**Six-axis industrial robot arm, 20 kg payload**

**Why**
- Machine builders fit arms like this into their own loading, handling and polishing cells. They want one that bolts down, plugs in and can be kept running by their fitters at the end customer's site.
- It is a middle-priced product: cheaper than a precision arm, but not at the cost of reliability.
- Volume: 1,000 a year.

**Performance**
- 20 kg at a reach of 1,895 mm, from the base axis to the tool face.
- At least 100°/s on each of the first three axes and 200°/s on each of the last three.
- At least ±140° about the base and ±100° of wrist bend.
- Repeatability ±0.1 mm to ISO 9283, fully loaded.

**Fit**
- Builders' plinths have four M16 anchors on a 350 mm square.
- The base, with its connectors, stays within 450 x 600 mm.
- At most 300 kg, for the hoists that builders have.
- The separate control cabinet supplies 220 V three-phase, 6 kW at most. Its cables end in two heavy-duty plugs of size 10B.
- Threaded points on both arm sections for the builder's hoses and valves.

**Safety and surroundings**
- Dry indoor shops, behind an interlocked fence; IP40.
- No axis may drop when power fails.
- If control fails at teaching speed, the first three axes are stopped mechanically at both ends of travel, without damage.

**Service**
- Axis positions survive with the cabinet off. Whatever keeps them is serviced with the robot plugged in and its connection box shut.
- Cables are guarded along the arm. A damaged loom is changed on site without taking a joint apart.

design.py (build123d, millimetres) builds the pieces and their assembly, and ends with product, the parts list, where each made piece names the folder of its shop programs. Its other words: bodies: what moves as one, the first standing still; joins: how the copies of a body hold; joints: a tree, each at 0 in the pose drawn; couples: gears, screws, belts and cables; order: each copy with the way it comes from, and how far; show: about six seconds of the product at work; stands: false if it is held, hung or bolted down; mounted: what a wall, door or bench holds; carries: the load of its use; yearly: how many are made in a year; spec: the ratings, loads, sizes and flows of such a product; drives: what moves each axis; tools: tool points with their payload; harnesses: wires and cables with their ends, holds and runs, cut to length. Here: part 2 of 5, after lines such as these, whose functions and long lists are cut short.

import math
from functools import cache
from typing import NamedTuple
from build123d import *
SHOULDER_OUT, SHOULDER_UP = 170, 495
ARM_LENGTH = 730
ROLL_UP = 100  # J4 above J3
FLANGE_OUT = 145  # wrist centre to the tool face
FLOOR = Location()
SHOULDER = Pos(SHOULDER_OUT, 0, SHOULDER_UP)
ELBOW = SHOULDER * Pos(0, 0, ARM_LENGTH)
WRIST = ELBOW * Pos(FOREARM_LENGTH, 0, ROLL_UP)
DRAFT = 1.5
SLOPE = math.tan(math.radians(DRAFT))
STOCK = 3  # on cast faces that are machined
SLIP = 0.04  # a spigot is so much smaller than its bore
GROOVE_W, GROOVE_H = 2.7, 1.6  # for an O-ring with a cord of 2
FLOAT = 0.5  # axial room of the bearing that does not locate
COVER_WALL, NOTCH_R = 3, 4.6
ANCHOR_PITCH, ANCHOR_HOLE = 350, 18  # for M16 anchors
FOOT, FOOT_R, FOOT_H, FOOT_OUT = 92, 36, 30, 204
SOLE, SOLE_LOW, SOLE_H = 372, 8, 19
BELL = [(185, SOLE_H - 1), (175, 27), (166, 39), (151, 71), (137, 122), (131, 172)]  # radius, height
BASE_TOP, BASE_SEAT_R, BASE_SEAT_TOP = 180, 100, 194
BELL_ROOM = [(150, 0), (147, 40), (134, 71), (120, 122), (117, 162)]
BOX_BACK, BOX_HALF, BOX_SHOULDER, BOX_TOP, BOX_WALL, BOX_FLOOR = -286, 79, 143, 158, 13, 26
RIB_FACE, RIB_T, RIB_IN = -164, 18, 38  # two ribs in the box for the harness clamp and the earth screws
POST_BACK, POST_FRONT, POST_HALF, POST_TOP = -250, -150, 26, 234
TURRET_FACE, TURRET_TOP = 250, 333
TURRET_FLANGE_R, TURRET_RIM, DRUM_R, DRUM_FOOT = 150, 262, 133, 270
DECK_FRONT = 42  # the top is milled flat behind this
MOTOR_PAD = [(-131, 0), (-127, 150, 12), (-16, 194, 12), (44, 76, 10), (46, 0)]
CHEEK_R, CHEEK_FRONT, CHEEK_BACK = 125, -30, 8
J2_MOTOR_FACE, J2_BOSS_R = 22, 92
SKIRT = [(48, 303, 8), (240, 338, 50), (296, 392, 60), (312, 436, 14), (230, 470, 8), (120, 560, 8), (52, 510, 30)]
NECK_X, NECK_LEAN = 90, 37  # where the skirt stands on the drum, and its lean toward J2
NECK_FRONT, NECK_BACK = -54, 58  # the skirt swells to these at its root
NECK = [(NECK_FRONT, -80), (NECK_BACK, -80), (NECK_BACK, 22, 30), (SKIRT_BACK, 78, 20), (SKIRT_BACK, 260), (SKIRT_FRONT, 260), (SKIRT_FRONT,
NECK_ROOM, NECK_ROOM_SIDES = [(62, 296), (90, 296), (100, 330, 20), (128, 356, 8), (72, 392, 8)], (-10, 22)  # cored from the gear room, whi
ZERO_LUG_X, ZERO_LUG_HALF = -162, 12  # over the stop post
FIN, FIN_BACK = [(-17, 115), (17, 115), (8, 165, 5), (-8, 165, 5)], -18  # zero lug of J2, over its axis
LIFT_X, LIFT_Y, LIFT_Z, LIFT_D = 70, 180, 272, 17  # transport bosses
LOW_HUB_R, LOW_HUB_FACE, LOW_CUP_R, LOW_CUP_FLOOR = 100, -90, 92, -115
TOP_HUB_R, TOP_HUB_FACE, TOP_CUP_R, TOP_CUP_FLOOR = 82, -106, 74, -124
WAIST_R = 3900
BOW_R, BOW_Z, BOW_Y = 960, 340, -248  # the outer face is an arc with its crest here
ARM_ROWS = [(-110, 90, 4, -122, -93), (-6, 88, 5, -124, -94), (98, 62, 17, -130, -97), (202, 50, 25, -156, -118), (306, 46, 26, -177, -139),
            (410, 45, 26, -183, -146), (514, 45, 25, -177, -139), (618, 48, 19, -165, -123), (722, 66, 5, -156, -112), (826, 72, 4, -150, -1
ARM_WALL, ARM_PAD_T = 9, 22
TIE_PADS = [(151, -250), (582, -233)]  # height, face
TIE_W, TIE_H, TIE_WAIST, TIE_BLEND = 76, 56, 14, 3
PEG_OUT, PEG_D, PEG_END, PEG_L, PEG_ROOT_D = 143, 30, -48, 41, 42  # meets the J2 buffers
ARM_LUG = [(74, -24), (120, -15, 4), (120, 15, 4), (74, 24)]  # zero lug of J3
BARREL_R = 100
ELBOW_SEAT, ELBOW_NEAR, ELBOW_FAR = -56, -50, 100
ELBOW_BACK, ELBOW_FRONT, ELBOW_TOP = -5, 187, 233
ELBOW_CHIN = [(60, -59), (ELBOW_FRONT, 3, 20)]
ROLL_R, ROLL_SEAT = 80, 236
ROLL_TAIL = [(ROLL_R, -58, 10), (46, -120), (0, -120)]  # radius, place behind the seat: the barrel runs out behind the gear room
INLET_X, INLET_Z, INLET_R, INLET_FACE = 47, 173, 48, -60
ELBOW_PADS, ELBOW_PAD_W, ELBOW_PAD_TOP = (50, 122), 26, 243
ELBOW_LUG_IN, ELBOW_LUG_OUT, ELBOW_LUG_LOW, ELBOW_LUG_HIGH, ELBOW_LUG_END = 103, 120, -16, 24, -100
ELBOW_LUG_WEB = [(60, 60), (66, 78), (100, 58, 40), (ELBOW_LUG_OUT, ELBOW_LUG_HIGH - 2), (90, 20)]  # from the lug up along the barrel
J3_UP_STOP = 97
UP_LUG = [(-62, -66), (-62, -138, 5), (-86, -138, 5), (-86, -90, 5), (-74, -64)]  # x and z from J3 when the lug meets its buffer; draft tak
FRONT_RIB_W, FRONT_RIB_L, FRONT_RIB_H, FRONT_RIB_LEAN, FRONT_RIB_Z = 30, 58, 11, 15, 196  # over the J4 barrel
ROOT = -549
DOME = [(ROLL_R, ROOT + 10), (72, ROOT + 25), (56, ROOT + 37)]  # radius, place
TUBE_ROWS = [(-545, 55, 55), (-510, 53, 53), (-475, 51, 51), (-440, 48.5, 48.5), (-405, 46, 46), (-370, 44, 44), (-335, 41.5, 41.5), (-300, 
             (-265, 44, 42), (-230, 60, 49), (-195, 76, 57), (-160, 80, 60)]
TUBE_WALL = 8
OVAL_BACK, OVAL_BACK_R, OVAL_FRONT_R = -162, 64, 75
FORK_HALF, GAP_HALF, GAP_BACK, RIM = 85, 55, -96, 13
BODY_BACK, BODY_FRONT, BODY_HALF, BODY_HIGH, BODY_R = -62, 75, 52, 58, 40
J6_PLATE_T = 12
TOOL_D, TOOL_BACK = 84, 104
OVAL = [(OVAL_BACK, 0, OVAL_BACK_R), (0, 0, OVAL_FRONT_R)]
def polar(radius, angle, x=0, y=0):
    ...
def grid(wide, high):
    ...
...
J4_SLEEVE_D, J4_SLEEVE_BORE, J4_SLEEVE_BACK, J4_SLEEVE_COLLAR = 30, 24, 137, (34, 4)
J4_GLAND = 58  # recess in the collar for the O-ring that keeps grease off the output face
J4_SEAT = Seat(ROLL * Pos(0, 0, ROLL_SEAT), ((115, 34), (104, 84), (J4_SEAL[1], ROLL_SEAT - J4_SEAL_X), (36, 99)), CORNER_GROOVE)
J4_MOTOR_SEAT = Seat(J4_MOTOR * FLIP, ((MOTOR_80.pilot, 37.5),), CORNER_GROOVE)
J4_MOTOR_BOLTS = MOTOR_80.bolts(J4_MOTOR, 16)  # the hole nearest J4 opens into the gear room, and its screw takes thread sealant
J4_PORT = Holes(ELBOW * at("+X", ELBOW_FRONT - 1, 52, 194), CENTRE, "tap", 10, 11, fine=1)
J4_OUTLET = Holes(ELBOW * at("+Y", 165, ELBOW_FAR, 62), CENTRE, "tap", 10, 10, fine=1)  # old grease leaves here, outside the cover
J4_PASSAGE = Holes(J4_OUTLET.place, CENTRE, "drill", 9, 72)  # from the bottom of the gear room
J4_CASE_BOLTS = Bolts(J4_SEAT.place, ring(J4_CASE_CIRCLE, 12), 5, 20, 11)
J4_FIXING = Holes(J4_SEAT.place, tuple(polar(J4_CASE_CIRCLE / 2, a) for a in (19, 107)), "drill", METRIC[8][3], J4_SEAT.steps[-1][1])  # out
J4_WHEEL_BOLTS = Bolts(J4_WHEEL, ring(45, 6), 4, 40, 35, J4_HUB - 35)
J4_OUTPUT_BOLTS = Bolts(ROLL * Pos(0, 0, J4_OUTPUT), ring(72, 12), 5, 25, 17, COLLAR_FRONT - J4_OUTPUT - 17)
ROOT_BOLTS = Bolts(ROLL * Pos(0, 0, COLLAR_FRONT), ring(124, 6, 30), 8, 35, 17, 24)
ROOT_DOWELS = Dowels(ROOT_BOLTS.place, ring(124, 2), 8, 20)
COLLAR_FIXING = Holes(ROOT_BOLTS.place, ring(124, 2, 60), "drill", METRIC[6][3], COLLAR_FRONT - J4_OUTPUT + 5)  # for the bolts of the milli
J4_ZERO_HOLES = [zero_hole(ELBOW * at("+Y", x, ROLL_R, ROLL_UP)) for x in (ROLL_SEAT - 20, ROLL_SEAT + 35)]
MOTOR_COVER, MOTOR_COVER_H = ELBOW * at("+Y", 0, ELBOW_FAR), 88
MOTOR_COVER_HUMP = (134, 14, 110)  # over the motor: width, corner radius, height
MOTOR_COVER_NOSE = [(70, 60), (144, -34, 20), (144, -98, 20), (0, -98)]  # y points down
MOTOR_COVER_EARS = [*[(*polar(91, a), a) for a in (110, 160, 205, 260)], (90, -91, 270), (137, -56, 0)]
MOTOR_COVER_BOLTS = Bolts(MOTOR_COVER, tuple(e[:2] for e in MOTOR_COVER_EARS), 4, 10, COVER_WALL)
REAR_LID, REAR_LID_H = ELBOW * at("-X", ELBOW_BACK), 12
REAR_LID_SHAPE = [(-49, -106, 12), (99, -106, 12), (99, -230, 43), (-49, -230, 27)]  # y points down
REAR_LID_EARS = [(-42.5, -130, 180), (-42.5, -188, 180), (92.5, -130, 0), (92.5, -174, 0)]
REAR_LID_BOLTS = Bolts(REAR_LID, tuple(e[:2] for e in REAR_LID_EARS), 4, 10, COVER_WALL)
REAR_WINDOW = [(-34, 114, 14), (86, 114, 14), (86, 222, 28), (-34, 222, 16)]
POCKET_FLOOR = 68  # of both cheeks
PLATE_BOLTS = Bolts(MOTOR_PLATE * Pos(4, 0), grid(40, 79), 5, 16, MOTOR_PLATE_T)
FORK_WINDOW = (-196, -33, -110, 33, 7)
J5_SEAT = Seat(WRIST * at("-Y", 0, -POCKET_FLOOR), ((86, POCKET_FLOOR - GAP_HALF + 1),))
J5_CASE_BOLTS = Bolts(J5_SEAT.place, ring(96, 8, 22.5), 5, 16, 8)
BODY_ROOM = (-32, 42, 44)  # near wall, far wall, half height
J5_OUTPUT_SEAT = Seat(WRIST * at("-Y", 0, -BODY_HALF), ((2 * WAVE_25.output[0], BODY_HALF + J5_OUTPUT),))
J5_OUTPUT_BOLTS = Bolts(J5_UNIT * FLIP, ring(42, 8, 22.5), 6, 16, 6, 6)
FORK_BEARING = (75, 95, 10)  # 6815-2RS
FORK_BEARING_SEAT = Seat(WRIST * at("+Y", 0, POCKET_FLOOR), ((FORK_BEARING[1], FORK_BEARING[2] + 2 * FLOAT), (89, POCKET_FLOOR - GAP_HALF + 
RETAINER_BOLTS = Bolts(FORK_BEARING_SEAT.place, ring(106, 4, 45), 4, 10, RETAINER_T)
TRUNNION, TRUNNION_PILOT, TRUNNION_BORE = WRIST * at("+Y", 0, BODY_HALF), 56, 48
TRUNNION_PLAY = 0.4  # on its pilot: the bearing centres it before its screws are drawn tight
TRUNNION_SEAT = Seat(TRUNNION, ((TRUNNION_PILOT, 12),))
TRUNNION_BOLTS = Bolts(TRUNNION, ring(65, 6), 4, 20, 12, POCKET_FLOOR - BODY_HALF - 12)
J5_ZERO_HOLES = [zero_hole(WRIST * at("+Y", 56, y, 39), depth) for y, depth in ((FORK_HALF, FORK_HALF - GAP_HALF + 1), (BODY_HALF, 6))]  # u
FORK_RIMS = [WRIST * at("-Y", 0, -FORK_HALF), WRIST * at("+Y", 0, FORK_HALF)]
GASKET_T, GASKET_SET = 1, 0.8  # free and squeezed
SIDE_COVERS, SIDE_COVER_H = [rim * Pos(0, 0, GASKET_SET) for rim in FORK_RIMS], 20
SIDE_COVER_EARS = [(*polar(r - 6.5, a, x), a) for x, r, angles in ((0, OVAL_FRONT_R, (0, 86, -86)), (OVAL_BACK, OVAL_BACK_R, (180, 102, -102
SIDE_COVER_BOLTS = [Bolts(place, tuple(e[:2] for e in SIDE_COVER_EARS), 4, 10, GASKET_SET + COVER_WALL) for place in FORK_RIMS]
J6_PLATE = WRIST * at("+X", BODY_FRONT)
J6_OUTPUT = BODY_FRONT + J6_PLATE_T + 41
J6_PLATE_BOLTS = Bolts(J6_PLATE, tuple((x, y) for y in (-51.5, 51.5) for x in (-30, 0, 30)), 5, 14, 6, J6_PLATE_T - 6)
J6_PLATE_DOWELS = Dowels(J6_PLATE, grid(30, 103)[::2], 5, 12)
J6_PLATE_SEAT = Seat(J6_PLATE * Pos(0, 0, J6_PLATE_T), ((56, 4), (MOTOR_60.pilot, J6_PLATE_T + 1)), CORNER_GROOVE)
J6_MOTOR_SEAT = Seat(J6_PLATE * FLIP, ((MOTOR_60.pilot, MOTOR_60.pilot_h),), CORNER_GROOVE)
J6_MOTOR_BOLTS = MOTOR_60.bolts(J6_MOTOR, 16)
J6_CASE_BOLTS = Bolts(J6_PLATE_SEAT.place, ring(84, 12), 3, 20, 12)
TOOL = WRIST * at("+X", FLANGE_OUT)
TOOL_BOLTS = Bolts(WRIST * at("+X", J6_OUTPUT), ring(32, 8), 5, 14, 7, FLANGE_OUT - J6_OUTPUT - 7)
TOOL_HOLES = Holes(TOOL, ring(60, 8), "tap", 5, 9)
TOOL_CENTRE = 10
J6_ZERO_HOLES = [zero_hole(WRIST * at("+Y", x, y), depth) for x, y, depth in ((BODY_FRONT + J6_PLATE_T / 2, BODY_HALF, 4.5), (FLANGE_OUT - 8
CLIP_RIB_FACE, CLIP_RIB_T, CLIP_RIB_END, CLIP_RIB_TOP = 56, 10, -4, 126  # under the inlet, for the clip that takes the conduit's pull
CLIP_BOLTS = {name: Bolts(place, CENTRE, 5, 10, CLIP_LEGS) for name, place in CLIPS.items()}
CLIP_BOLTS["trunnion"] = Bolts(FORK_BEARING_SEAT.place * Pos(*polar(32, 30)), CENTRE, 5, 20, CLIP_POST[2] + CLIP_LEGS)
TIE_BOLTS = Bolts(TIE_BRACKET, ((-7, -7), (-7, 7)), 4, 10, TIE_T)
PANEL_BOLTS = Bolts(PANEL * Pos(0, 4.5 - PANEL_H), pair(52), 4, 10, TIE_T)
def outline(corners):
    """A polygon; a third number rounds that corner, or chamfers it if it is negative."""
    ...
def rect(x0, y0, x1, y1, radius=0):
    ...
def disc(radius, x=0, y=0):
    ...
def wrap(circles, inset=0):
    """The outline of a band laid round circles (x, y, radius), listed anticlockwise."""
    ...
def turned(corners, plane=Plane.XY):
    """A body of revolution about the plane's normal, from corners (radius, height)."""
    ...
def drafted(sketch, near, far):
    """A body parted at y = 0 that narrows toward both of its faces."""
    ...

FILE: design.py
# ================================================================ castings, as they leave the sand
@cache
def base_body():
    with BuildPart() as box:
        half = [(BOX_HALF, SOLE_LOW), (BOX_HALF - (BOX_SHOULDER - SOLE_LOW) * math.tan(math.radians(1)), BOX_SHOULDER, 14), (BOX_HALF - 18, BOX_TOP - 1, 14)]
        extrude(across(BOX_BACK - 2 * STOCK) * outline(half + [(-y, *rest) for y, *rest in half[::-1]]), -BOX_BACK - 60)
        chamfer(box.edges().group_by(Axis.X)[0].sort_by(Axis.Z)[1:], 2 * STOCK + 1)  # runs through the stock, so that the milled lid face has a broken edge
        split(bisect_by=Plane((BOX_BACK - 2 * STOCK, 0, SOLE_LOW), z_dir=(1, 0, -math.tan(math.radians(1)))))
        extrude(level(BOX_TOP - 10) * rect(POST_BACK, -POST_HALF, POST_FRONT, POST_HALF, 8), POST_TOP - BOX_TOP + 10, taper=1)  # stop post of J1
        fillet(box.edges(Select.NEW), 8)
        fillet(box.edges().group_by(Axis.Z)[-1], 4)
    with BuildSketch() as feet:
        with Locations(*grid(2 * FOOT_OUT - FOOT, 2 * FOOT_OUT - FOOT)):
            RectangleRounded(FOOT, FOOT, FOOT_R)
    with BuildSketch(level(SOLE_LOW)) as plan:
        Rectangle(SOLE, SOLE)
        add(feet.sketch)
        fillet([v for v in plan.vertices() if math.isclose(max(abs(v.X), abs(v.Y)), SOLE / 2)], 20)
    with BuildPart() as sole:
        extrude(level(SOLE_LOW) * disc(SOLE), SOLE_H - SOLE_LOW)
        with BuildSketch(level(SOLE_H)):
            with Locations(*grid(ANCHOR_PITCH, ANCHOR_PITCH)):
                RectangleRounded(FOOT + 18, FOOT + 18, FOOT_R)
        extrude(amount=FOOT_H - SOLE_H, taper=DRAFT)
        fillet(sole.edges().group_by(Axis.Z)[-1], 3)
        fillet(sole.edges().filter_by_position(Axis.Z, SOLE_H, SOLE_H).sort_by(SortBy.LENGTH)[:-1], 7)
        extrude(plan.sketch, FOOT_H, taper=DRAFT, mode=Mode.INTERSECT)
        fillet(sole.edges(Select.NEW).filter_by_position(Axis.Z, SOLE_H - 1, FOOT_H + 1), 2.5)
        extrude(level(SOLE_LOW) * feet.sketch, -STOCK - SOLE_LOW, taper=DRAFT)
    with BuildPart() as base:
        with BuildSketch(Plane.XZ) as bell:
            with BuildLine():
                Spline(*BELL)
                Polyline(BELL[-1], (BELL[-1][0] - 0.4, BASE_TOP), (BASE_SEAT_R, BASE_TOP), (BASE_SEAT_R - 1, BASE_SEAT_TOP + STOCK), (0, BASE_SEAT_TOP + STOCK), (0, BELL[0][1]), BELL[0])
            make_face()
            fillet(bell.vertices().filter_by_position(Axis.Y, BASE_TOP, BASE_TOP), 6)
        revolve(axis=Axis.Z)
        add(box.part)
        fillet([e for e in base.edges(Select.NEW) if e.center().Z > SOLE_H], 8)
        add(sole.part)
    return base.part


@cache
def base_room():
    with BuildPart() as room:
        add(turned([(0, 0), BELL_ROOM[0], *[(r, z, 40) for r, z in BELL_ROOM[1:-1]], (*BELL_ROOM[-1], 10), (0, BELL_ROOM[-1][1])]))
        with BuildPart(mode=Mode.PRIVATE) as tunnel:
            extrude(across(-60) * rect(BOX_WALL + 2 - BOX_HALF, BOX_FLOOR, BOX_HALF - BOX_WALL - 2, BOX_TOP - BOX_WALL - 2, 14), BOX_BACK + BOX_WALL + 60)
            fillet(tunnel.edges().group_by(Axis.X)[0], 6)
        add(tunnel.part)
        for y in (RIB_IN, -BOX_HALF):
            extrude(level(BOX_FLOOR) * rect(RIB_FACE, y, RIB_FACE + RIB_T, y + BOX_HALF - RIB_IN, 3), BOX_TOP - BOX_FLOOR, mode=Mode.SUBTRACT)
        with BuildSketch(Plane(LID)):
            RectangleRounded(*BOX_WINDOW, 11)
        extrude(amount=-BOX_WALL - 1)
    return room.part


@cache
def turret_body():
    low, high = TURRET_FACE - STOCK - 2.5, TURRET_TOP + STOCK + 4
    with BuildPart() as cheek:
        add(drafted(disc(CHEEK_R + 1, SHOULDER_OUT, SHOULDER_UP), CHEEK_FRONT - STOCK, CHEEK_BACK))
        fillet(cheek.edges().group_by(Axis.Y)[-1], 4)
    with BuildPart() as skirt:
        add(drafted(outline(SKIRT), NECK_FRONT - 5, NECK_BACK + 5))
        extrude(Pos(NECK_X, 0, TURRET_TOP) * Rot(0, NECK_LEAN, 0) * (across(0) * outline(NECK)), 200, both=True, mode=Mode.INTERSECT)
        fillet(skirt.edges(Select.NEW), 6)
    with BuildPart() as pad:
        extrude(level(low) * outline(MOTOR_PAD), high - low)
        split(bisect_by=level(TURRET_RIM - 6).rotated((DRAFT, 0, 0)))
    with BuildPart() as lug:
        add(drafted(rect(ZERO_LUG_X - ZERO_LUG_HALF, TURRET_FACE + 2, 5 - DRUM_R, TURRET_FACE + 16, 3), -ZERO_LUG_HALF, ZERO_LUG_HALF))
        fillet(lug.edges().group_by(Axis.Y)[0] + lug.edges().group_by(Axis.Y)[-1], 1.5)
    with BuildPart() as turret:
        add(turned([(0, low - 1), (TURRET_FLANGE_R, low - 1), (TURRET_FLANGE_R, TURRET_RIM, 4), (DRUM_R, DRUM_FOOT, 6), (DRUM_R, high - 3, 8), (0, high + 10)]))
        add(pad.part)
        roof = [(-200, low + 200 * SLOPE), (0, low), (TURRET_FLANGE_R + 1, low + (TURRET_FLANGE_R + 1) * SLOPE), (200, TURRET_TOP - 36), (200, high - 200 * SLOPE), (0, high), (-200, high - 200 * SLOPE)]
        extrude(across(0) * outline(roof), 200, both=True, mode=Mode.INTERSECT)
        for x in (-LIFT_X, LIFT_X):
            add(turned([(0, -LIFT_Y), (LIFT_D / 2, -LIFT_Y, 2), (LIFT_D / 2 + 3.5, 0), (LIFT_D / 2, LIFT_Y, 2), (0, LIFT_Y)], facing("+Y", x, 0, LIFT_Z)))
        add(skirt.part)
        fillet(turret.edges(Select.NEW), 8)
        add(lug.part)
        add(cheek.part)
        add(drafted(disc(J2_BOSS_R, SHOULDER_OUT, SHOULDER_UP), -5, J2_MOTOR_FACE + STOCK))
        extrude(SHOULDER * side(FIN_BACK).location * outline(FIN), FIN_BACK - CHEEK_FRONT + STOCK, taper=DRAFT)
        extrude(J2_STOP * Pos(0, 0, CHEEK_FRONT) * rect(-STOP_L / 2 - 3, -STOP_W / 2 - 2, STOP_L / 2 + 3, STOP_W / 2 + 26, 4), STOCK - CHEEK_FRONT, taper=DRAFT)
        extrude(J2_STOP * Pos(0, 0, CHEEK_FRONT) * outline(HEEL), HEEL_H - CHEEK_FRONT, taper=DRAFT)
    return turret.part


@cache
def turret_room():
    (wide, deep), (narrow, _) = J1_CASE_SEAT.steps[1], J1_CASE_SEAT.steps[-1]
    roof = TURRET_FACE + deep - STOCK
    with BuildPart() as neck:
        add(drafted(outline(NECK_ROOM), *NECK_ROOM_SIDES))
        fillet(neck.edges().group_by(Axis.Y)[0] + neck.edges().group_by(Axis.Y)[-1], 6)
    with BuildPart() as room:
        add(turned([(0, TURRET_FACE - 12), (wide / 2 - STOCK, TURRET_FACE - 12), (wide / 2 - STOCK, roof, 5), (narrow / 2 - STOCK, roof), (narrow / 2 - STOCK, TURRET_TOP + 12), (0, TURRET_TOP + 12)]))
        add(neck.part)
    return room.part


def bow(z):
    """The y of the upper arm's outer face."""
    return BOW_Y + BOW_R - math.sqrt(BOW_R**2 - (z - BOW_Z) ** 2)


def waist(z):
    """The upper arm's half width: an arc that runs into both hubs."""
    low, top = WAIST_R + LOW_HUB_R - 1, WAIST_R + TOP_HUB_R - 1
    centre = (low**2 - top**2 + ARM_LENGTH**2) / (2 * ARM_LENGTH)
    return math.sqrt(low**2 - centre**2) - math.sqrt(WAIST_R**2 - (z - centre) ** 2)


def bow_tie():
    x, y = TIE_W / 2, TIE_H / 2
    return outline([(-x, -y, 9), (0, -TIE_WAIST / 2, 10), (x, -y, 9), (x, y, 9), (0, TIE_WAIST / 2, 10), (-x, y, 9)])


@cache
def arm_body():
    with BuildPart() as crown:  # the outer face with its two shoulders
        for z, flat, shoulder, _, _ in ARM_ROWS:
            y, half = bow(z), waist(z) + 3
            with BuildSketch(level(z)):
                with BuildLine():
                    Polyline((-flat, y + flat * SLOPE), (0, y), (flat, y + flat * SLOPE))
                    Polyline((-half, y + shoulder + 3), (-half, -60), (half, -60), (half, y + shoulder + 3))
                    for way in (-1, 1):
                        SagittaArc((way * flat, y + flat * SLOPE), (way * half, y + shoulder + 3), -way * shoulder / 6)
                make_face()
        loft()
    with BuildPart() as web:
        for z, _, _, edge, inner in ARM_ROWS:  # the belly
            half = waist(z) + 3
            with BuildSketch(level(z)):
                add(outline([(-half, -270), (half, -270), (half, edge - 3), (half - 38, inner, 30), (0, inner + (half - 38) * SLOPE), (38 - half, inner, 30), (-half, edge - 3)]))
        loft()
        with BuildSketch(side(0)):
            with BuildLine():
                for way in (-1, 1):
                    ThreePointArc(*[(way * waist(z), z) for z in (0, ARM_LENGTH / 2, ARM_LENGTH)])
                for z in (0, ARM_LENGTH):
                    Line((-waist(z), z), (waist(z), z))
            make_face()
        extrude(amount=265, mode=Mode.INTERSECT)
    with BuildPart() as arm:
        add(web.part)
        for radius, face, z in ((LOW_HUB_R, LOW_HUB_FACE, 0), (TOP_HUB_R, TOP_HUB_FACE, ARM_LENGTH)):
            with BuildPart(mode=Mode.PRIVATE) as hub:
                extrude(level(z) * outline([(-110, -260), (110, -260), (110, face + STOCK - 1), (0, face + STOCK + 2), (-110, face + STOCK - 1)]), 110, both=True)
                extrude(side(0) * disc(radius, 0, z), 255, mode=Mode.INTERSECT)
            add(hub.part)
        add(crown.part, mode=Mode.INTERSECT)
        for z, face in TIE_PADS:
            with BuildPart(mode=Mode.PRIVATE) as pad:
                extrude(side(face) * Pos(0, z) * bow_tie(), face - bow(z) - 10)
                fillet(pad.edges().group_by(Axis.Y)[0], 2)
            add(pad.part)
            fillet(arm.edges(Select.NEW), TIE_BLEND)
        add(turned([(0, 0), (PEG_D / 2, 0, 3), (PEG_D / 2, -PEG_L), (PEG_ROOT_D / 2, -62), (PEG_ROOT_D / 2, -68), (0, -68)], facing("+Y", 0, PEG_END, PEG_OUT)))
        with BuildPart(mode=Mode.PRIVATE) as lug:
            extrude(side(TOP_HUB_FACE + STOCK) * Pos(0, ARM_LENGTH) * outline(ARM_LUG), 50)
            extrude(level(ARM_LENGTH) * outline([(70, -100), (70, -150), (122, -124), (122, -100)]), 30, both=True, mode=Mode.INTERSECT)
        add(lug.part)
        x, _, z = (SHOULDER.inverse() * J3_STOP).position
        with BuildPart(mode=Mode.PRIVATE) as pad:
            extrude(across(0) * rect(J3_STOP_FACE - 26, z - STOP_W / 2 - 3, J3_STOP_FACE + STOCK + 1, z + STOP_W / 2 + 3), STOP_L / 2 + 2 - x, taper=DRAFT)
        add(pad.part.mirror(Plane.YZ))
    return arm.part


def arm_row(z):
    low, high = next((a, b) for a, b in zip(ARM_ROWS, ARM_ROWS[1:]) if b[0] >= z)
    return [u + (v - u) * (z - low[0]) / (high[0] - low[0]) for u, v in zip(low, high)]


@cache
def arm_room():
    with BuildPart() as room:
        for z in range(34, 691, 82):  # the passage for the conduit
            _, flat, shoulder, edge, inner = arm_row(z)
            half, inside, back = waist(z) - ARM_WALL, bow(z) + ARM_WALL, min(inner - ARM_WALL - 1, LOW_CUP_FLOOR - 4)
            crest, foot, bulge = min(flat - 4, half - 12), inside + max(shoulder - 4, 7), shoulder / 8  # the core follows the shoulder's curve
            right = [(crest, inside, 6), ((crest + half) / 2 + bulge, (inside + foot) / 2 - bulge, 8), (half, foot, 4), (half, edge - 2, 4), (half - 31, back, 12)]
            with BuildSketch(level(z)):
                add(outline(right + [(-x, y, r) for x, y, r in right[::-1]]))
        loft()
        for z, face in CLAMP_LEDGES:
            extrude(side(face) * rect(-CONDUIT_CLAMP.wide / 2 - 3, z - 16, CONDUIT_CLAMP.wide / 2 + 3, z + 16), 14, mode=Mode.SUBTRACT)
        for radius, floor, z in ((LOW_CUP_R, LOW_CUP_FLOOR, 0), (TOP_CUP_R, TOP_CUP_FLOOR, ARM_LENGTH)):
            add(turned([(0, 0), (radius, 0, 3), (radius, floor - BOW_Y), (0, floor - BOW_Y)], facing("-Y", 0, floor, z)))
    return room.part


@cache
def elbow_body():
    back, far = ELBOW_BACK - STOCK - 2, ELBOW_FAR + STOCK
    with BuildPart() as house:
        add(drafted(outline([(back, ELBOW_CHIN[0][1]), *ELBOW_CHIN, (ELBOW_FRONT, ELBOW_TOP), (back, ELBOW_TOP)]), ELBOW_NEAR, far))
        for end, radius in ((0, 28), (-1, 44)):
            fillet(house.edges().group_by(Axis.Y)[end].sort_by(Axis.Z)[-1], radius)
        fillet([e for e in house.edges() if e.bounding_box().min.X > ELBOW_FRONT - 5 and e.center().Z > 40 and abs(e.center().Y) > 1], 9)
    with BuildPart() as elbow:
        add(house.part)
        add(turned([(0, STOCK + 2), (ROLL_R, STOCK), *ROLL_TAIL], facing("+X", ROLL_SEAT, 0, ROLL_UP)))
        fillet(elbow.edges(Select.NEW), 6)
        with BuildPart(mode=Mode.PRIVATE) as rib:
            with BuildSketch(facing("+X", ELBOW_FRONT - 3, 2, FRONT_RIB_Z)):
                RectangleRounded(FRONT_RIB_W, FRONT_RIB_L, 9, rotation=-FRONT_RIB_LEAN)
            extrude(amount=FRONT_RIB_H + 3, taper=15)
            fillet(rib.edges().group_by(Axis.X)[-1], 4)
        add(rib.part)
        add(turned([(0, STOCK), (INLET_R, STOCK), (INLET_R + 2, -30), (0, -30)], facing("-Y", INLET_X, INLET_FACE, INLET_Z)))
        fillet(elbow.edges(Select.NEW), 4)
        add(drafted(disc(BARREL_R + 2), ELBOW_SEAT - STOCK, far))
        for x in ELBOW_PADS:
            add(drafted(rect(x - ELBOW_PAD_W / 2, ELBOW_TOP - 14, x + ELBOW_PAD_W / 2, ELBOW_PAD_TOP + STOCK), -26, 58))
        extrude(side(0) * rect(ELBOW_FRONT + 10, ROLL_UP - 40, ELBOW_FRONT + 38, ROLL_UP + 34, 10), ROLL_R + 3, taper=DRAFT)
        fillet(elbow.edges(Select.NEW), 3)
        extrude(side(ELBOW_NEAR + 6) * rect(ELBOW_LUG_IN - 1, ELBOW_LUG_LOW, ELBOW_LUG_OUT + 1, ELBOW_LUG_HIGH, 4), ELBOW_NEAR + 6 - ELBOW_LUG_END, taper=DRAFT)
        extrude(side(ELBOW_NEAR) * outline(ELBOW_LUG_WEB), 4, taper=30)
        with BuildPart(mode=Mode.PRIVATE) as up_lug:  # it stands on the barrel's side and clears the reducer's flange
            extrude(side(0) * Rot(0, 0, -J3_UP_STOP) * outline(UP_LUG), -ELBOW_LUG_END, taper=DRAFT)
            add(turned([(0, STOCK - ELBOW_SEAT), (ELBOW_LUG_IN, STOCK - ELBOW_SEAT), (ELBOW_LUG_IN + 1.5, 1 - ELBOW_LUG_END), (0, 1 - ELBOW_LUG_END)], facing("-Y")), mode=Mode.SUBTRACT)
        add(up_lug.part)
    return elbow.part


def motor_cover_shape(inset=0):
    with BuildSketch() as shape:
        Circle(-MOTOR_COVER_NOSE[-1][1])
        add(outline(MOTOR_COVER_NOSE))
        fillet(shape.vertices().sort_by_distance((90, 40, 0))[0], 12)
        if inset:
            offset(amount=-inset)
    return shape.sketch


@cache
def elbow_room():
    near, far, top = ELBOW_NEAR + ELBOW_WALL, ELBOW_FAR - ELBOW_RIM, ELBOW_TOP - ELBOW_WALL - 1
    with BuildPart() as upper:
        extrude(across(ELBOW_BACK + ELBOW_RIM) * outline([(J3_MOTOR_FACE + STOCK, 0), (far, 0), (far, top, 32), (near, top, 20), (near, BARREL_R + 4, 8), (J3_MOTOR_FACE + STOCK, BARREL_R - 14, 8)]),
                J4_MOTOR_FACE - STOCK - ELBOW_BACK - ELBOW_RIM)
    with BuildPart() as room:
        add(upper.part)
        add(turned([(0, J3_MOTOR_FACE + STOCK), (BARREL_R - ELBOW_WALL, J3_MOTOR_FACE + STOCK, 8), (BARREL_R - ELBOW_WALL, far, 6), (0, far)], facing("+Y")))
        extrude(side(far) * outline([(50, -52), (ELBOW_FRONT - 11, 11, 8), (ELBOW_FRONT - 11, 34, 8), (50, 34)]), far - J3_MOTOR_FACE - STOCK)
        extrude(facing("+Y", 0, far) * motor_cover_shape(15), ELBOW_RIM + STOCK)
        extrude(across(ELBOW_BACK + ELBOW_RIM) * outline(REAR_WINDOW), -ELBOW_RIM - 2 * STOCK)
        extrude(side(near + 1) * disc(INLET_D / 2, INLET_X, INLET_Z), near + 1 - INLET_FACE + STOCK)
        extrude(across(CLIP_RIB_FACE) * outline([(near, BARREL_R - 14), (J3_MOTOR_FACE, BARREL_R - 14), (CLIP_RIB_END, CLIP_RIB_TOP - 20, 6), (CLIP_RIB_END, CLIP_RIB_TOP, 6), (near, CLIP_RIB_TOP)]), CLIP_RIB_T, mode=Mode.SUBTRACT)
        (gears, deep), (sleeve, through) = J4_SEAT.steps[1], J4_SEAT.steps[-1]
        add(turned([(0, 2 * STOCK), (gears / 2 - STOCK, 2 * STOCK), (gears / 2 - STOCK, STOCK - deep, 4), (sleeve / 2 - STOCK, STOCK - deep), (sleeve / 2 - STOCK, -through), (0, -through)],
                   facing("+X", ROLL_SEAT, 0, ROLL_UP)))
    return room.part


def tube(wall):
    with BuildPart() as body:
        for x, wide, high in TUBE_ROWS:
            with BuildSketch(across(x)):
                Ellipse(wide - wall + 0.01, high - wall)
        loft()
    return body.part


@cache
def forearm_body():
    with BuildPart() as forearm:
        with BuildSketch():
            with BuildLine():
                dome = ThreePointArc(*[(x, r) for r, x in DOME])
                Polyline(dome @ 0, (ROOT - STOCK, ROLL_R), (ROOT - STOCK - 2, 0), (DOME[-1][1] + 28, 0), dome @ 1)
            make_face()
        revolve(axis=Axis.X)
        add(tube(0))
        fillet(forearm.edges(Select.NEW), 6)
        add(drafted(wrap(OVAL, -FORK_HALF * SLOPE), -FORK_HALF - STOCK, FORK_HALF + STOCK))
        fillet(forearm.edges(Select.NEW), 6)
    return forearm.part


def fork_gap():
    with BuildPart() as gap:
        extrude(outline([(GAP_BACK, -GAP_HALF, 8), (OVAL_FRONT_R + 6, -GAP_HALF), (OVAL_FRONT_R + 6, GAP_HALF), (GAP_BACK, GAP_HALF, 8)]), OVAL_FRONT_R + 6, both=True)
    return gap.part


@cache
def forearm_room():
    with BuildPart() as bay:
        top = [(GAP_BACK - TUBE_WALL, 60, 10), (OVAL_BACK - 12, 55, 30), (FORK_WINDOW[0] - 4, 41, 10)]
        extrude(side(GAP_HALF) * outline(top + [(x, -z, r) for x, z, r in top[::-1]]), 2 * GAP_HALF)
        fillet(bay.edges().group_by(Axis.Y)[0] + bay.edges().group_by(Axis.Y)[-1], 3)
    with BuildPart() as room:
        add(tube(TUBE_WALL))
        Box(1200, 2 * GAP_HALF - 10, 200, mode=Mode.INTERSECT)
        add(turned([(0, ROOT - 2 * STOCK), (48, ROOT - 2 * STOCK), (48, ROOT + 22), (38, ROOT + 38), (0, ROOT + 38)], across(0)))
        add(bay.part)
        extrude(side(0) * rect(*FORK_WINDOW), FORK_HALF, both=True)
        for way, y in (("-Y", -1), ("+Y", 1)):
            extrude(facing(way, 0, y * (POCKET_FLOOR + STOCK)) * wrap(OVAL, RIM + STOCK), FORK_HALF - POCKET_FLOOR)
    return room.part


@cache
def wrist_body():
    front, high = BODY_FRONT + STOCK + 1, BODY_HIGH + 1
    with BuildPart() as body:
        add(drafted(outline([(BODY_BACK, -high, BODY_R), (front, -high), (front, high), (BODY_BACK, high, BODY_R)]), -BODY_HALF - 2, BODY_HALF + 2))
        fillet([e for e in body.edges() if abs(e.center().Y) > BODY_HALF and e.center().X < BODY_FRONT], 10)
    return body.part


@cache
def wrist_room():
    near, far, high = BODY_ROOM
    with BuildPart() as room:
        extrude(side(far) * outline([(BODY_BACK + 10, -high, 30), (BODY_FRONT + 2 * STOCK, -high), (BODY_FRONT + 2 * STOCK, high), (BODY_BACK + 10, high, 30)]), far - near)
        fillet([e for e in room.edges() if not near + 1 < e.center().Y < far - 1 and e.center().X < BODY_FRONT], 5)
    return room.part


# ================================================================ links
def make_base():
    with BuildPart() as base:
        add(base_body())
        add(base_room(), mode=Mode.SUBTRACT)
        split(bisect_by=Plane.XY)
        split(bisect_by=across(BOX_BACK))
        extrude(level(BASE_SEAT_TOP) * disc(BASE_SEAT_R + 2), 2 * STOCK, mode=Mode.SUBTRACT)
        screwed = (BASE_CLAMP_BOLTS, LID_BOLTS, *EARTH_BOLTS, FLOOR_PLATE_BOLTS, BOARD_BOLTS, BATTERY_COVER_BOLTS)
        add(cuts(FLOOR, BASE_SEAT, ANCHOR_SPOTS, J1_CARRIER_BOLTS.spot(), *[bolts.tapped() for bolts in screwed], BASE_PORT, BATTERY_LEAD_HOLE, J1_ZERO_HOLES[0]), mode=Mode.SUBTRACT)
        add(cuts(FLOOR, ANCHORS, J1_CARRIER_BOLTS.clear_from_behind(), BASE_PASSAGE), mode=Mode.SUBTRACT)
    return base.part


def heel_spot():
    return rect(-STOP_L / 2 - HEEL_PLAY, -STOP_W, STOP_L / 2 + 16, STOP_W + 13, 11)

def make_turret():
    with BuildPart() as turret:
        add(turret_body())
        add(turret_room(), mode=Mode.SUBTRACT)
        split(bisect_by=level(TURRET_FACE))
        extrude(level(TURRET_TOP) * rect(-200, -200, DECK_FRONT, 200), 12, mode=Mode.SUBTRACT)
        extrude(side(CHEEK_FRONT) * disc(CHEEK_R + 9.5, SHOULDER_OUT, SHOULDER_UP), 2 * STOCK, mode=Mode.SUBTRACT)
        extrude(J2_ZERO_HOLES[0].place * disc(30), 2 * STOCK, mode=Mode.SUBTRACT)
        extrude(J2_STOP * heel_spot(), HEEL_H, mode=Mode.SUBTRACT)
        extrude(J2_MOTOR_SEAT.place * disc(J2_BOSS_R + 3), 2 * STOCK, mode=Mode.SUBTRACT)
        for seat in (J1_CASE_SEAT, J1_MOTOR_SEAT, J2_CASE_SEAT, J2_MOTOR_SEAT):
            add(seat.cut(), mode=Mode.SUBTRACT)
        screwed = (J1_CASE_BOLTS, J1_STOP_BOLTS, J1_MOTOR_BOLTS, BRACKET_BOLTS, TOWER_RODS, J2_CASE_BOLTS, STOP_BOLTS[0], J2_MOTOR_BOLTS)
        add(cuts(FLOOR, *[bolts.tapped() for bolts in screwed], J1_PORTS, J2_PORT, *LIFT_HOLES, J1_STOP_DOWELS.tight(), STOP_DOWELS[0].tight(), J1_ZERO_HOLES[1], J2_ZERO_HOLES[0]), mode=Mode.SUBTRACT)
    return turret.part


def stop_spot():
    return rect(-STOP_L / 2 - 12, -STOP_W / 2 - 4, STOP_L / 2 + 16, STOP_W / 2 + 4, 11)


def make_upper_arm():
    with BuildPart() as arm:
        add(arm_body())
        add(arm_room(), mode=Mode.SUBTRACT)
        extrude(side(LOW_HUB_FACE) * disc(LOW_HUB_R + 3), -2 * STOCK, mode=Mode.SUBTRACT)
        extrude(side(TOP_HUB_FACE) * disc(ARM_LUG[1][0] + 3, 0, ARM_LENGTH), -2 * STOCK, mode=Mode.SUBTRACT)
        extrude(SHOULDER.inverse() * J3_STOP * stop_spot(), 2 * STOCK, mode=Mode.SUBTRACT)
        screwed = (J2_CARRIER_BOLTS, J3_CARRIER_BOLTS)
        add(cuts(SHOULDER, J2_CARRIER_SEAT, J3_CARRIER_SEAT, *[bolts.spot() for bolts in (*screwed, *ARM_CLAMP_BOLTS)], *TIE_HOLES, ARM_LUG_HOLE, STOP_BOLTS[1].tapped(ARM_PAD_T)), mode=Mode.SUBTRACT)
        add(cuts(SHOULDER, *[bolts.clear_from_behind() for bolts in screwed], *[bolts.clear() for bolts in ARM_CLAMP_BOLTS], LOW_PORT, TOP_PORT), mode=Mode.SUBTRACT)
        add(cuts(SHOULDER, *[pins.tight() for pins in (STOP_DOWELS[1], J2_CARRIER_DOWEL, J3_CARRIER_DOWEL)], J2_ZERO_HOLES[1], J3_ZERO_HOLES[0]), mode=Mode.SUBTRACT)
        add(J3_STOP_PILOTS.cut(SHOULDER), mode=Mode.SUBTRACT)
    return arm.part


def j4_motor_spot():
    half = MOTOR_80.frame / 2 + 2
    return rect(-half, -half, half, half, 11)


def make_elbow_housing():
    with BuildPart() as elbow:
        add(elbow_body())
        add(elbow_room(), mode=Mode.SUBTRACT)
        split(bisect_by=side(ELBOW_FAR))
        split(bisect_by=across(ROLL_SEAT), keep=Keep.BOTTOM)
        split(bisect_by=level(ELBOW_PAD_TOP), keep=Keep.BOTTOM)
        extrude(side(ELBOW_SEAT) * disc(BARREL_R + 1.5), 2 * STOCK, mode=Mode.SUBTRACT)
        extrude(side(INLET_FACE) * disc(INLET_R + 3, INLET_X, INLET_Z), 2 * STOCK, mode=Mode.SUBTRACT)
        extrude(across(ELBOW_BACK) * rect(-80, BARREL_R + 4, 120, 260), -3 * STOCK, mode=Mode.SUBTRACT)
        extrude(side(J3_MOTOR_FACE) * disc(J3_MOTOR_SPOT / 2), -2 * STOCK, mode=Mode.SUBTRACT)
        extrude(ELBOW.inverse() * J4_MOTOR_SEAT.place * j4_motor_spot(), 2 * STOCK, mode=Mode.SUBTRACT)
        for seat in (J3_CASE_SEAT, J3_MOTOR_SEAT, J4_SEAT, J4_MOTOR_SEAT):
            add(seat.cut(ELBOW), mode=Mode.SUBTRACT)
        screwed = (J3_CASE_BOLTS, J3_MOTOR_BOLTS, J4_CASE_BOLTS, FITTING_BOLTS[1], MOTOR_COVER_BOLTS, REAR_LID_BOLTS, CLIP_BOLTS["wrist"], PANEL_BOLTS)
        add(cuts(ELBOW, *[bolts.tapped() for bolts in screwed], J4_MOTOR_BOLTS.tapped(10), CLIP_BOLTS["inlet"].tapped(CLIP_RIB_T)), mode=Mode.SUBTRACT)
        add(cuts(ELBOW, J3_PORT, J4_PORT, J4_OUTLET, ELBOW_PAD_HOLES, ELBOW_LUG_HOLE, ROLL_ZERO_HOLE, J3_ZERO_HOLES[1], J4_ZERO_HOLES[0]), mode=Mode.SUBTRACT)
        for holes in (J3_PASSAGE, J4_PASSAGE, *ELBOW_FIXING, J4_FIXING):
            add(holes.cut(ELBOW), mode=Mode.SUBTRACT)
    return elbow.part


def make_forearm():
    with BuildPart() as forearm:
        add(forearm_body())
        add(forearm_room(), mode=Mode.SUBTRACT)
        add(fork_gap(), mode=Mode.SUBTRACT)
        split(bisect_by=across(ROOT))
        for place in FORK_RIMS:
            rim = Plane(WRIST.inverse() * place)
            split(bisect_by=rim, keep=Keep.BOTTOM)
            extrude(rim * wrap(OVAL, RIM), POCKET_FLOOR - FORK_HALF, mode=Mode.SUBTRACT)
        add(cuts(WRIST, J5_SEAT, FORK_BEARING_SEAT, ROOT_BOLTS.spot(), ROOT_DOWELS.mating(), J5_ZERO_HOLES[0]), mode=Mode.SUBTRACT)
        web = POCKET_FLOOR - GAP_HALF
        add(cuts(WRIST, ROOT_BOLTS.clear(), *[bolts.tapped() for bolts in (*SIDE_COVER_BOLTS, TIE_BOLTS)], *[bolts.tapped(web) for bolts in (J5_CASE_BOLTS, PLATE_BOLTS, RETAINER_BOLTS, CLIP_BOLTS["J6"])]), mode=Mode.SUBTRACT)
    return forearm.part


def make_wrist_body():
    with BuildPart() as body:
        add(wrist_body())
        add(wrist_room(), mode=Mode.SUBTRACT)
        Box(2 * BODY_FRONT, 2 * BODY_HALF, 200, mode=Mode.INTERSECT)
        add(cuts(WRIST, J5_OUTPUT_SEAT, TRUNNION_SEAT, J5_OUTPUT_BOLTS.spot()), mode=Mode.SUBTRACT)
        add(cuts(WRIST, J5_OUTPUT_BOLTS.clear_from_behind(), TRUNNION_BOLTS.tapped(BODY_HALF - BODY_ROOM[1]), J6_PLATE_BOLTS.tapped(), J6_PLATE_DOWELS.tight(), J5_ZERO_HOLES[1]), mode=Mode.SUBTRACT)
    return body.part


# ================================================================ moulded covers
def cover_body(shape, high, edge, draft, ears, hump=None, wall=0):
    """The outside of a cover with a notch for each screw, or with a wall the room inside it."""
    with BuildSketch() as rim:
        add(shape)
        if wall:
            offset(amount=-wall)
    floor = -1 if wall else COVER_WALL
    with BuildPart() as notch:
        with BuildSketch(level(high + 1)):
            with Locations((15, 0)):
                SlotCenterToCenter(30, 2 * (NOTCH_R + wall + (high + 1 - COVER_WALL) * SLOPE))
        extrude(amount=floor - high - 1, taper=DRAFT)
    with BuildPart() as body:
        extrude(rim.sketch, high - wall, taper=draft)
        fillet(body.edges().group_by(Axis.Z)[-1], edge - wall)
        if hump:
            wide, corner, top = hump
            with BuildSketch(level(high - 2 * edge)):
                RectangleRounded(wide - 2 * wall, wide - 2 * wall, corner - wall)
            extrude(amount=top - wall - high + 2 * edge, taper=draft)
            fillet(body.edges(Select.NEW), COVER_WALL / 2 + wall)
            fillet(body.edges().group_by(Axis.Z)[-1], edge - wall)
        add([Pos(x, y) * Rot(0, 0, way) * notch.part for x, y, way in ears], mode=Mode.SUBTRACT)
        if wall:
            fillet([e for e in body.edges(Select.NEW) if e.center().Z > 0.1], COVER_WALL / 2)
    return body.part


def side_cover_form():
    return wrap(OVAL), SIDE_COVER_H, 9, 12, SIDE_COVER_EARS


def motor_cover_form():
    return motor_cover_shape(), MOTOR_COVER_H, 9, 2, MOTOR_COVER_EARS, MOTOR_COVER_HUMP


def rear_lid_form():
    return outline(REAR_LID_SHAPE), REAR_LID_H, 6, 5, REAR_LID_EARS


def battery_cover_form():
    return rect(-BATTERY_COVER_W / 2, -BATTERY_COVER_L / 2, BATTERY_COVER_W / 2, BATTERY_COVER_L / 2, 10), BATTERY_COVER_H, 6, DRAFT, BATTERY_COVER_EARS


def tower_cover_form():
    return rect(-TOWER_COVER_W / 2, -TOWER_COVER_L / 2, TOWER_COVER_W / 2, TOWER_COVER_L / 2, 10), TOWER_COVER_H, 6, DRAFT, TOWER_COVER_EARS


# A cover is gated on a flat in the side of its rim, off the face that seats: the way that it looks, and how far aside it lies
SIDE_COVER_GATE, MOTOR_COVER_GATE, REAR_LID_GATE, BATTERY_COVER_GATE, TOWER_COVER_GATE = (180, 0), (90, 0), (90, -25), (270, 16), (90, 16)
GATE_W, GATE_H = 4, COVER_WALL / 2


def gate_place(form, way, aside):
    return Rot(0, 0, way) * Pos((Rot(0, 0, -way) * form[0]).bounding_box().max.X, aside)


def cover(form, gate):
    flat = gate_place(form, *gate) * rect(-1, -GATE_W / 2, 0.1, GATE_W / 2)
    with BuildPart() as shell:
        add(cover_body(*form))
        extrude(flat, GATE_H)
        add(cover_body(*form, wall=COVER_WALL), mode=Mode.SUBTRACT)
        with Locations(*[(x, y, COVER_WALL) for x, y, _ in form[4]]):
            Hole(METRIC[4][3] / 2, COVER_WALL)
    return shell.part


def make_side_cover():
    return cover(side_cover_form(), SIDE_COVER_GATE)


def make_motor_cover():
    return cover(motor_cover_form(), MOTOR_COVER_GATE)


def make_rear_lid():
    return cover(rear_lid_form(), REAR_LID_GATE)


def make_battery_cover():
    return cover(battery_cover_form(), BATTERY_COVER_GATE)


def make_tower_cover():
    return cover(tower_cover_form(), TOWER_COVER_GATE)


def make_cover_gasket():
    with BuildPart() as gasket:
        with BuildSketch():
            add(wrap(OVAL))
            add(wrap(OVAL, RIM), mode=Mode.SUBTRACT)
            with Locations(*SIDE_COVER_BOLTS[0].points):
                Circle(METRIC[4][3] / 2, mode=Mode.SUBTRACT)
        extrude(amount=GASKET_T)
    return gasket.part


# ================================================================ gears and turned pieces
# Off each tooth of the hobbed and hardened gears, and of the ground ones in the reducers.
# A mesh of two hobbed gears runs free until fits, runout and distortion have closed its centres by 0.22.
BACKLASH, GROUND_BACKLASH = 0.08, 0.02


def gear_outline(module, teeth, backlash):
    """Involute teeth of 20 degrees, one of them on +x."""
    pitch = module * teeth / 2
    base, tip, root = pitch * math.cos(math.radians(20)), pitch + module, pitch - 1.25 * module

    def half(radius):
        angle = math.acos(min(base / radius, 1))
        return math.degrees((math.pi / 2 - backlash / module) / teeth + math.tan(math.radians(20)) - math.radians(20) - math.tan(angle) + angle)

    start = max(base, root)
    flank = (start, (2 * start + tip) / 3, tip)
    edges = []
    for k in range(teeth):
        a = 360 * k / teeth
        for way in (-1, 1):
            edges.append(Edge.make_three_point_arc(*[polar(r, a + way * half(r)) for r in flank]))
            if start > root:
                edges.append(Edge.make_line(polar(root, a + way * half(root)), polar(start, a + way * half(start))))
        edges += [Edge.make_line(polar(tip, a - half(tip)), polar(tip, a + half(tip))), Edge.make_line(polar(root, a + half(root)), polar(root, a + 360 / teeth - half(root)))]
    return Face(Wire.combine(edges)[0])


def tooth_gaps(module, teeth, low, high, backlash=BACKLASH):
    with BuildPart() as gaps:
        extrude(level(low) * disc(module * (teeth / 2 + 2)), high - low)
        extrude(level(low) * gear_outline(module, teeth, backlash), high - low, dir=(0, 0, 1), mode=Mode.SUBTRACT)
    return gaps.part


def keyway(motor, low, high):
    """DIN 6885, in the hub, toward +x."""
    with BuildPart() as slot:
        extrude(level(low) * rect(0, -motor.key[0] / 2, keyway_top(motor), motor.key[0] / 2), high - low)
    return slot.part


def keyway_top(motor):
    return motor.shaft / 2 + motor.key[0] / 2 - 0.2


PRESS, WHEEL_PRESS, BEARING_PRESS = 0.06, 0.04, 0.02  # interference of ground seats: s6, p6 and m5

# Sections as (radius, z): up the outside, then down the bore.
JOURNAL, SUN_TIP, WHEEL_TIP = (GEAR_BEARING[0] + BEARING_PRESS) / 2, RV_100C.module * (RV_100C.sun / 2 + 1), J1_MODULE * (J1_WHEEL_TEETH / 2 + 1)
LOW_JOURNAL = (GEAR_BEARING[0] - 0.02) / 2  # g6: it slides into the reducer's own bearing
WHEEL_SEAT = (WHEEL_BORE + WHEEL_PRESS) / 2
CENTRE_GEAR = [(LOW_JOURNAL, GEAR_LOW - GEAR_BEARING[2], -0.8), (LOW_JOURNAL, GEAR_LOW), (34, GEAR_LOW), (34, GEAR_LOW + 1), (SUN_TIP, GEAR_LOW + 1), (SUN_TIP, WHEEL_LOW),
               (WHEEL_SEAT, WHEEL_LOW), (WHEEL_SEAT, GEAR_HIGH, -0.5), (JOURNAL, GEAR_HIGH), (JOURNAL, GEAR_HIGH + GEAR_BEARING[2], -0.8),
               (GEAR_BORE / 2, GEAR_HIGH + GEAR_BEARING[2], -0.5), (GEAR_BORE / 2, GEAR_LOW - GEAR_BEARING[2], -0.5)]
HOB_NECK = 33.5  # between the teeth and the collar
J1_GEAR = [(WHEEL_TIP, WHEEL_LOW), (WHEEL_TIP, WHEEL_TOP), (WHEEL_BORE / 2, WHEEL_TOP, -0.8), (WHEEL_BORE / 2, WHEEL_LOW, -0.8)]
WHEEL_KEY_SUNK, WHEEL_KEYWAY_TOP = 3, WHEEL_BORE / 2 + 2.3  # DIN 6885
WHEEL_KEY_SEAT = at("+X", WHEEL_BORE / 2 - WHEEL_KEY_SUNK, 0, (WHEEL_LOW + WHEEL_TOP) / 2) * Rot(0, 0, 90)
J1_PINION_W, J4_PINION_W = 18, 14


def pinion_section(motor, module, teeth, wide, hub):
    tip, end = module * (teeth / 2 + 1), motor.shaft_l + 1
    return [(hub / 2, motor.shoulder, -0.8), (hub / 2, end - wide), (tip, end - wide), (tip, end), (motor.shaft / 2, end, -0.5), (motor.shaft / 2, motor.shoulder, -0.5)]


J1_PINION = pinion_section(MOTOR_130, J1_MODULE, J1_PINION_TEETH, J1_PINION_W, 38)
J4_PINION = pinion_section(MOTOR_80, J4_MODULE, J4_PINION_TEETH, J4_PINION_W, 34)
J4_TIP = J4_MODULE * (J4_WHEEL_TEETH / 2 + 1)
J4_GEAR = [(31, -3, -0.5), (31, J4_HUB - J4_WHEEL_W), (J4_TIP, J4_HUB - J4_WHEEL_W), (J4_TIP, J4_HUB), (17, J4_HUB, -0.5), (17, 0), (27 + SLIP / 2, 0), (27 + SLIP / 2, -3, -0.5)]
J1_SLEEVE = [((J1_SLEEVE_D + PRESS) / 2, BASE_CEILING, -1), ((J1_SLEEVE_D + PRESS) / 2, GALLERY_Z), (J1_SLEEVE_D / 2 + 2, GALLERY_Z), (J1_SLEEVE_D / 2 + 2, J1_SEAT_Z), (J1_SLEEVE_D / 2, J1_SEAT_Z),
             (J1_SLEEVE_D / 2, J1_SLEEVE_TOP, -1.2), (J1_SLEEVE_BORE / 2, J1_SLEEVE_TOP, -1), (J1_SLEEVE_BORE / 2, BASE_CEILING, -1)]
J4_SLEEVE = [(J4_SLEEVE_D / 2, J4_SLEEVE_BACK, -1.2), (J4_SLEEVE_D / 2, COLLAR_FRONT - J4_SLEEVE_COLLAR[1]), (J4_SLEEVE_COLLAR[0] / 2, COLLAR_FRONT - J4_SLEEVE_COLLAR[1]),
             (J4_SLEEVE_COLLAR[0] / 2, COLLAR_FRONT, -0.5), (J4_SLEEVE_BORE / 2, COLLAR_FRONT, -1), (J4_SLEEVE_BORE / 2, J4_SLEEVE_BACK, -1)]
COLLAR = [(ROLL_R, COLLAR_BACK, -0.8), (ROLL_R, COLLAR_FRONT, -0.8), (J4_SLEEVE_COLLAR[0] / 2 + 1, COLLAR_FRONT, -0.5), (J4_SLEEVE_COLLAR[0] / 2 + 1, COLLAR_FRONT - J4_SLEEVE_COLLAR[1]),
          ((J4_SLEEVE_D + 0.06) / 2, COLLAR_FRONT - J4_SLEEVE_COLLAR[1], -0.8), ((J4_SLEEVE_D + 0.06) / 2, J4_OUTPUT + GROOVE_H, -0.5), (J4_GLAND / 2, J4_OUTPUT + GROOVE_H),
          (J4_GLAND / 2, J4_OUTPUT, -0.2), (WAVE_32.output[0], J4_OUTPUT), (WAVE_32.output[0], J4_OUTPUT - 4, -0.8), (75, J4_OUTPUT - 4), (75, COLLAR_BACK, -0.5)]
TRUNNION_L = POCKET_FLOOR - BODY_HALF
TRUNNION_SHOULDER = TRUNNION_L - FLOAT - FORK_BEARING[2]
TRUNNION_SECTION = [((TRUNNION_PILOT - TRUNNION_PLAY) / 2, -6, -0.8), ((TRUNNION_PILOT - TRUNNION_PLAY) / 2, 0), (40, 0), (40, TRUNNION_SHOULDER), ((FORK_BEARING[0] + BEARING_PRESS) / 2, TRUNNION_SHOULDER),
                    ((FORK_BEARING[0] + BEARING_PRESS) / 2, TRUNNION_L, -0.5), (TRUNNION_BORE / 2, TRUNNION_L, -3), (TRUNNION_BORE / 2, -6, -1)]
TOOL_SECTION = [(TOOL_D / 2, TOOL_BACK - FLANGE_OUT, -0.5), (TOOL_D / 2, 0, -1.5), (TOOL_CENTRE / 2, 0), (TOOL_CENTRE / 2, J6_OUTPUT - FLANGE_OUT), (WAVE_20.output[0], J6_OUTPUT - FLANGE_OUT),
                (WAVE_20.output[0], J6_OUTPUT - FLANGE_OUT - 3, -0.5), (37.5, J6_OUTPUT - FLANGE_OUT - 3), (37.5, TOOL_BACK - FLANGE_OUT, -0.5)]


def make_centre_gear():
    with BuildPart() as gear:
        add(turned(CENTRE_GEAR))
        add(turned([(HOB_NECK, SUN_TOP), (SUN_TIP + 1, SUN_TOP), (SUN_TIP + 1, WHEEL_LOW - WHEEL_COLLAR), (HOB_NECK, WHEEL_LOW - WHEEL_COLLAR)]), mode=Mode.SUBTRACT)
        add(tooth_gaps(RV_100C.module, RV_100C.sun, GEAR_LOW + 1, SUN_TOP), mode=Mode.SUBTRACT)
        add(WHEEL_KEY_SEAT * make_key(*WHEEL_KEY), mode=Mode.SUBTRACT)
    return gear.part


def make_j1_gear():
    with BuildPart() as gear:
        add(turned(J1_GEAR))
        add(tooth_gaps(J1_MODULE, J1_WHEEL_TEETH, WHEEL_LOW, WHEEL_TOP), mode=Mode.SUBTRACT)
        extrude(level(WHEEL_LOW) * rect(0, -WHEEL_KEY[0] / 2, WHEEL_KEYWAY_TOP, WHEEL_KEY[0] / 2), WHEEL_TOP - WHEEL_LOW, mode=Mode.SUBTRACT)
    return gear.part


def pinion(section, motor, module, teeth, wide):
    end = motor.shaft_l + 1
    with BuildPart() as gear:
        add(turned(section))
        add(tooth_gaps(module, teeth, end - wide, end), mode=Mode.SUBTRACT)
        add(keyway(motor, 0, end), mode=Mode.SUBTRACT)
    return gear.part


def make_j1_pinion():
    return pinion(J1_PINION, MOTOR_130, J1_MODULE, J1_PINION_TEETH, J1_PINION_W)


def make_j4_pinion():
    return pinion(J4_PINION, MOTOR_80, J4_MODULE, J4_PINION_TEETH, J4_PINION_W)


def make_j4_gear():
    with BuildPart() as gear:
        add(turned(J4_GEAR))
        add(tooth_gaps(J4_MODULE, J4_WHEEL_TEETH, J4_HUB - J4_WHEEL_W, J4_HUB), mode=Mode.SUBTRACT)
        add(cuts(J4_WHEEL, J4_WHEEL_BOLTS.spot(), J4_WHEEL_BOLTS.clear()), mode=Mode.SUBTRACT)
    return gear.part


def make_j1_sleeve():
    with BuildPart() as sleeve:
        revolve(Plane.XZ * outline(J1_SLEEVE), Axis.Z)
    return sleeve.part


def make_j4_sleeve():
    with BuildPart() as sleeve:
        revolve(Plane.XZ * outline(J4_SLEEVE), Axis.Z)
    return sleeve.part


def make_j4_collar():
    with BuildPart() as collar:
        revolve(Plane.XZ * outline(COLLAR), Axis.Z)
        add(cuts(ROLL, J4_OUTPUT_BOLTS.spot(), J4_OUTPUT_BOLTS.clear(), ROOT_BOLTS.tapped(), ROOT_DOWELS.tight(), COLLAR_FIXING, J4_ZERO_HOLES[1]), mode=Mode.SUBTRACT)
    return collar.part


def make_trunnion():
    with BuildPart() as trunnion:
        revolve(Plane.XZ * outline(TRUNNION_SECTION), Axis.Z)
        add(cuts(TRUNNION, TRUNNION_BOLTS.spot(), TRUNNION_BOLTS.clear(), CLIP_BOLTS["trunnion"].tapped()), mode=Mode.SUBTRACT)
    return trunnion.part


def make_tool_flange():
    with BuildPart() as flange:
        revolve(Plane.XZ * outline(TOOL_SECTION), Axis.Z)
        add(cuts(TOOL, TOOL_BOLTS.spot(), TOOL_BOLTS.clear(), TOOL_HOLES, J6_ZERO_HOLES[1]), mode=Mode.SUBTRACT)
    return flange.part


# ================================================================ milled and laser-cut pieces
def make_box_lid():
    with BuildPart() as lid:
        with BuildSketch():
            RectangleRounded(LID_W, LID_H, 7)
        extrude(amount=LID_T)
        with BuildSketch():
            RectangleRounded(*LID_POCKET[:2], 7)
        extrude(amount=LID_POCKET[2], mode=Mode.SUBTRACT)
        with BuildSketch():
            with Locations(*pair(SOCKET_PITCH)):
                RectangleRounded(*SOCKET_CUT, 6)
        extrude(amount=LID_T, mode=Mode.SUBTRACT)
        add(cuts(LID, LID_BOLTS.clear(), SOCKET_BOLTS.tapped()), mode=Mode.SUBTRACT)
    return lid.part

def make_j6_plate():
    with BuildPart() as plate:
        with BuildSketch():
            RectangleRounded(2 * BODY_HALF, 2 * BODY_HIGH, 9)
        extrude(amount=J6_PLATE_T)
        for seat in (J6_PLATE_SEAT, J6_MOTOR_SEAT):
            add(seat.cut(J6_PLATE), mode=Mode.SUBTRACT)
        add(cuts(J6_PLATE, J6_PLATE_BOLTS.spot(), J6_PLATE_BOLTS.clear(), J6_MOTOR_BOLTS.tapped(J6_PLATE_T), J6_CASE_BOLTS.tapped(J6_PLATE_T), J6_PLATE_DOWELS.mating(), J6_ZERO_HOLES[0]), mode=Mode.SUBTRACT)
    return plate.part


def make_stop_block():
    with BuildPart() as block:
        with BuildSketch():
            RectangleRounded(STOP_L, STOP_W, 2)
        extrude(amount=STOP_H)
        add(cuts(J2_STOP, STOP_BOLTS[0].spot(), STOP_BOLTS[0].clear(), STOP_DOWELS[0].mating(), BUFFER_BOLTS[0].tapped()), mode=Mode.SUBTRACT)
        add(BUFFER_BOLTS[5].tapped().cut(J3_STOP), mode=Mode.SUBTRACT)  # for the second buffer of J3; on J2 these threads stay empty
    return block.part


def j1_stop_shape():
    half = [*J1_STOP_ROOT, (J1_STOP_L, J1_STOP_W / 2, 2)]
    return outline(half + [(x, -y, r) for x, y, r in half[::-1]])


def make_j1_stop_block():
    with BuildPart() as block:
        extrude(j1_stop_shape(), J1_STOP_H)
        add(cuts(J1_STOP, J1_STOP_BOLTS.spot(), J1_STOP_BOLTS.clear(), J1_STOP_DOWELS.mating(), *[bolts.tapped() for bolts in BUFFER_BOLTS[2:4]]), mode=Mode.SUBTRACT)
    return block.part


def back_stop_shape():
    first, *_, last = [math.degrees(math.atan2(p.Y, p.X)) for p in ((BACK_STOP.inverse() * head).position for head in BACK_STOP_BOLTS.heads())]
    with BuildSketch() as shape:
        with BuildLine(mode=Mode.PRIVATE):
            middle = CenterArc((0, 0), BACK_STOP_R, first, last - first)
        SlotArc(middle, BACK_STOP_W)
        add(outline(BACK_STOP_NOSE))
        fillet(shape.vertices().sort_by_distance((*BACK_STOP_NOSE[0], 0))[0], 6.5)
        fillet(shape.vertices().sort_by_distance((BACK_STOP_R, 80, 0))[0], 30)
    return shape.sketch


def make_back_stop_block():
    with BuildPart() as block:
        extrude(back_stop_shape(), BACK_STOP_H, dir=(0, 0, 1))
        with BuildSketch(Plane(BACK_STOP.inverse() * BACK_STOP_RELIEF)):
            Rectangle(BACK_STOP_RELIEF_W, 2 * BACK_STOP_R)
        extrude(amount=BACK_STOP_RELIEF_H, mode=Mode.SUBTRACT)
        add(cuts(BACK_STOP, BACK_STOP_BOLTS.spot(), *[hole.led_in() for hole in BACK_STOP_SEATS], BUFFER_BOLTS[4].tapped()), mode=Mode.SUBTRACT)
        add(BACK_STOP_BOLTS.clear().cut(BACK_STOP), mode=Mode.SUBTRACT)
    return block.part


def tower_plate_blank():
    with BuildSketch() as blank:
        RectangleRounded(TOWER_W, TOWER_W, TOWER_R)
        with Locations(*TOWER_RODS.points):
            Circle(TOWER_RODS.clear().d / 2, mode=Mode.SUBTRACT)
    return blank.sketch
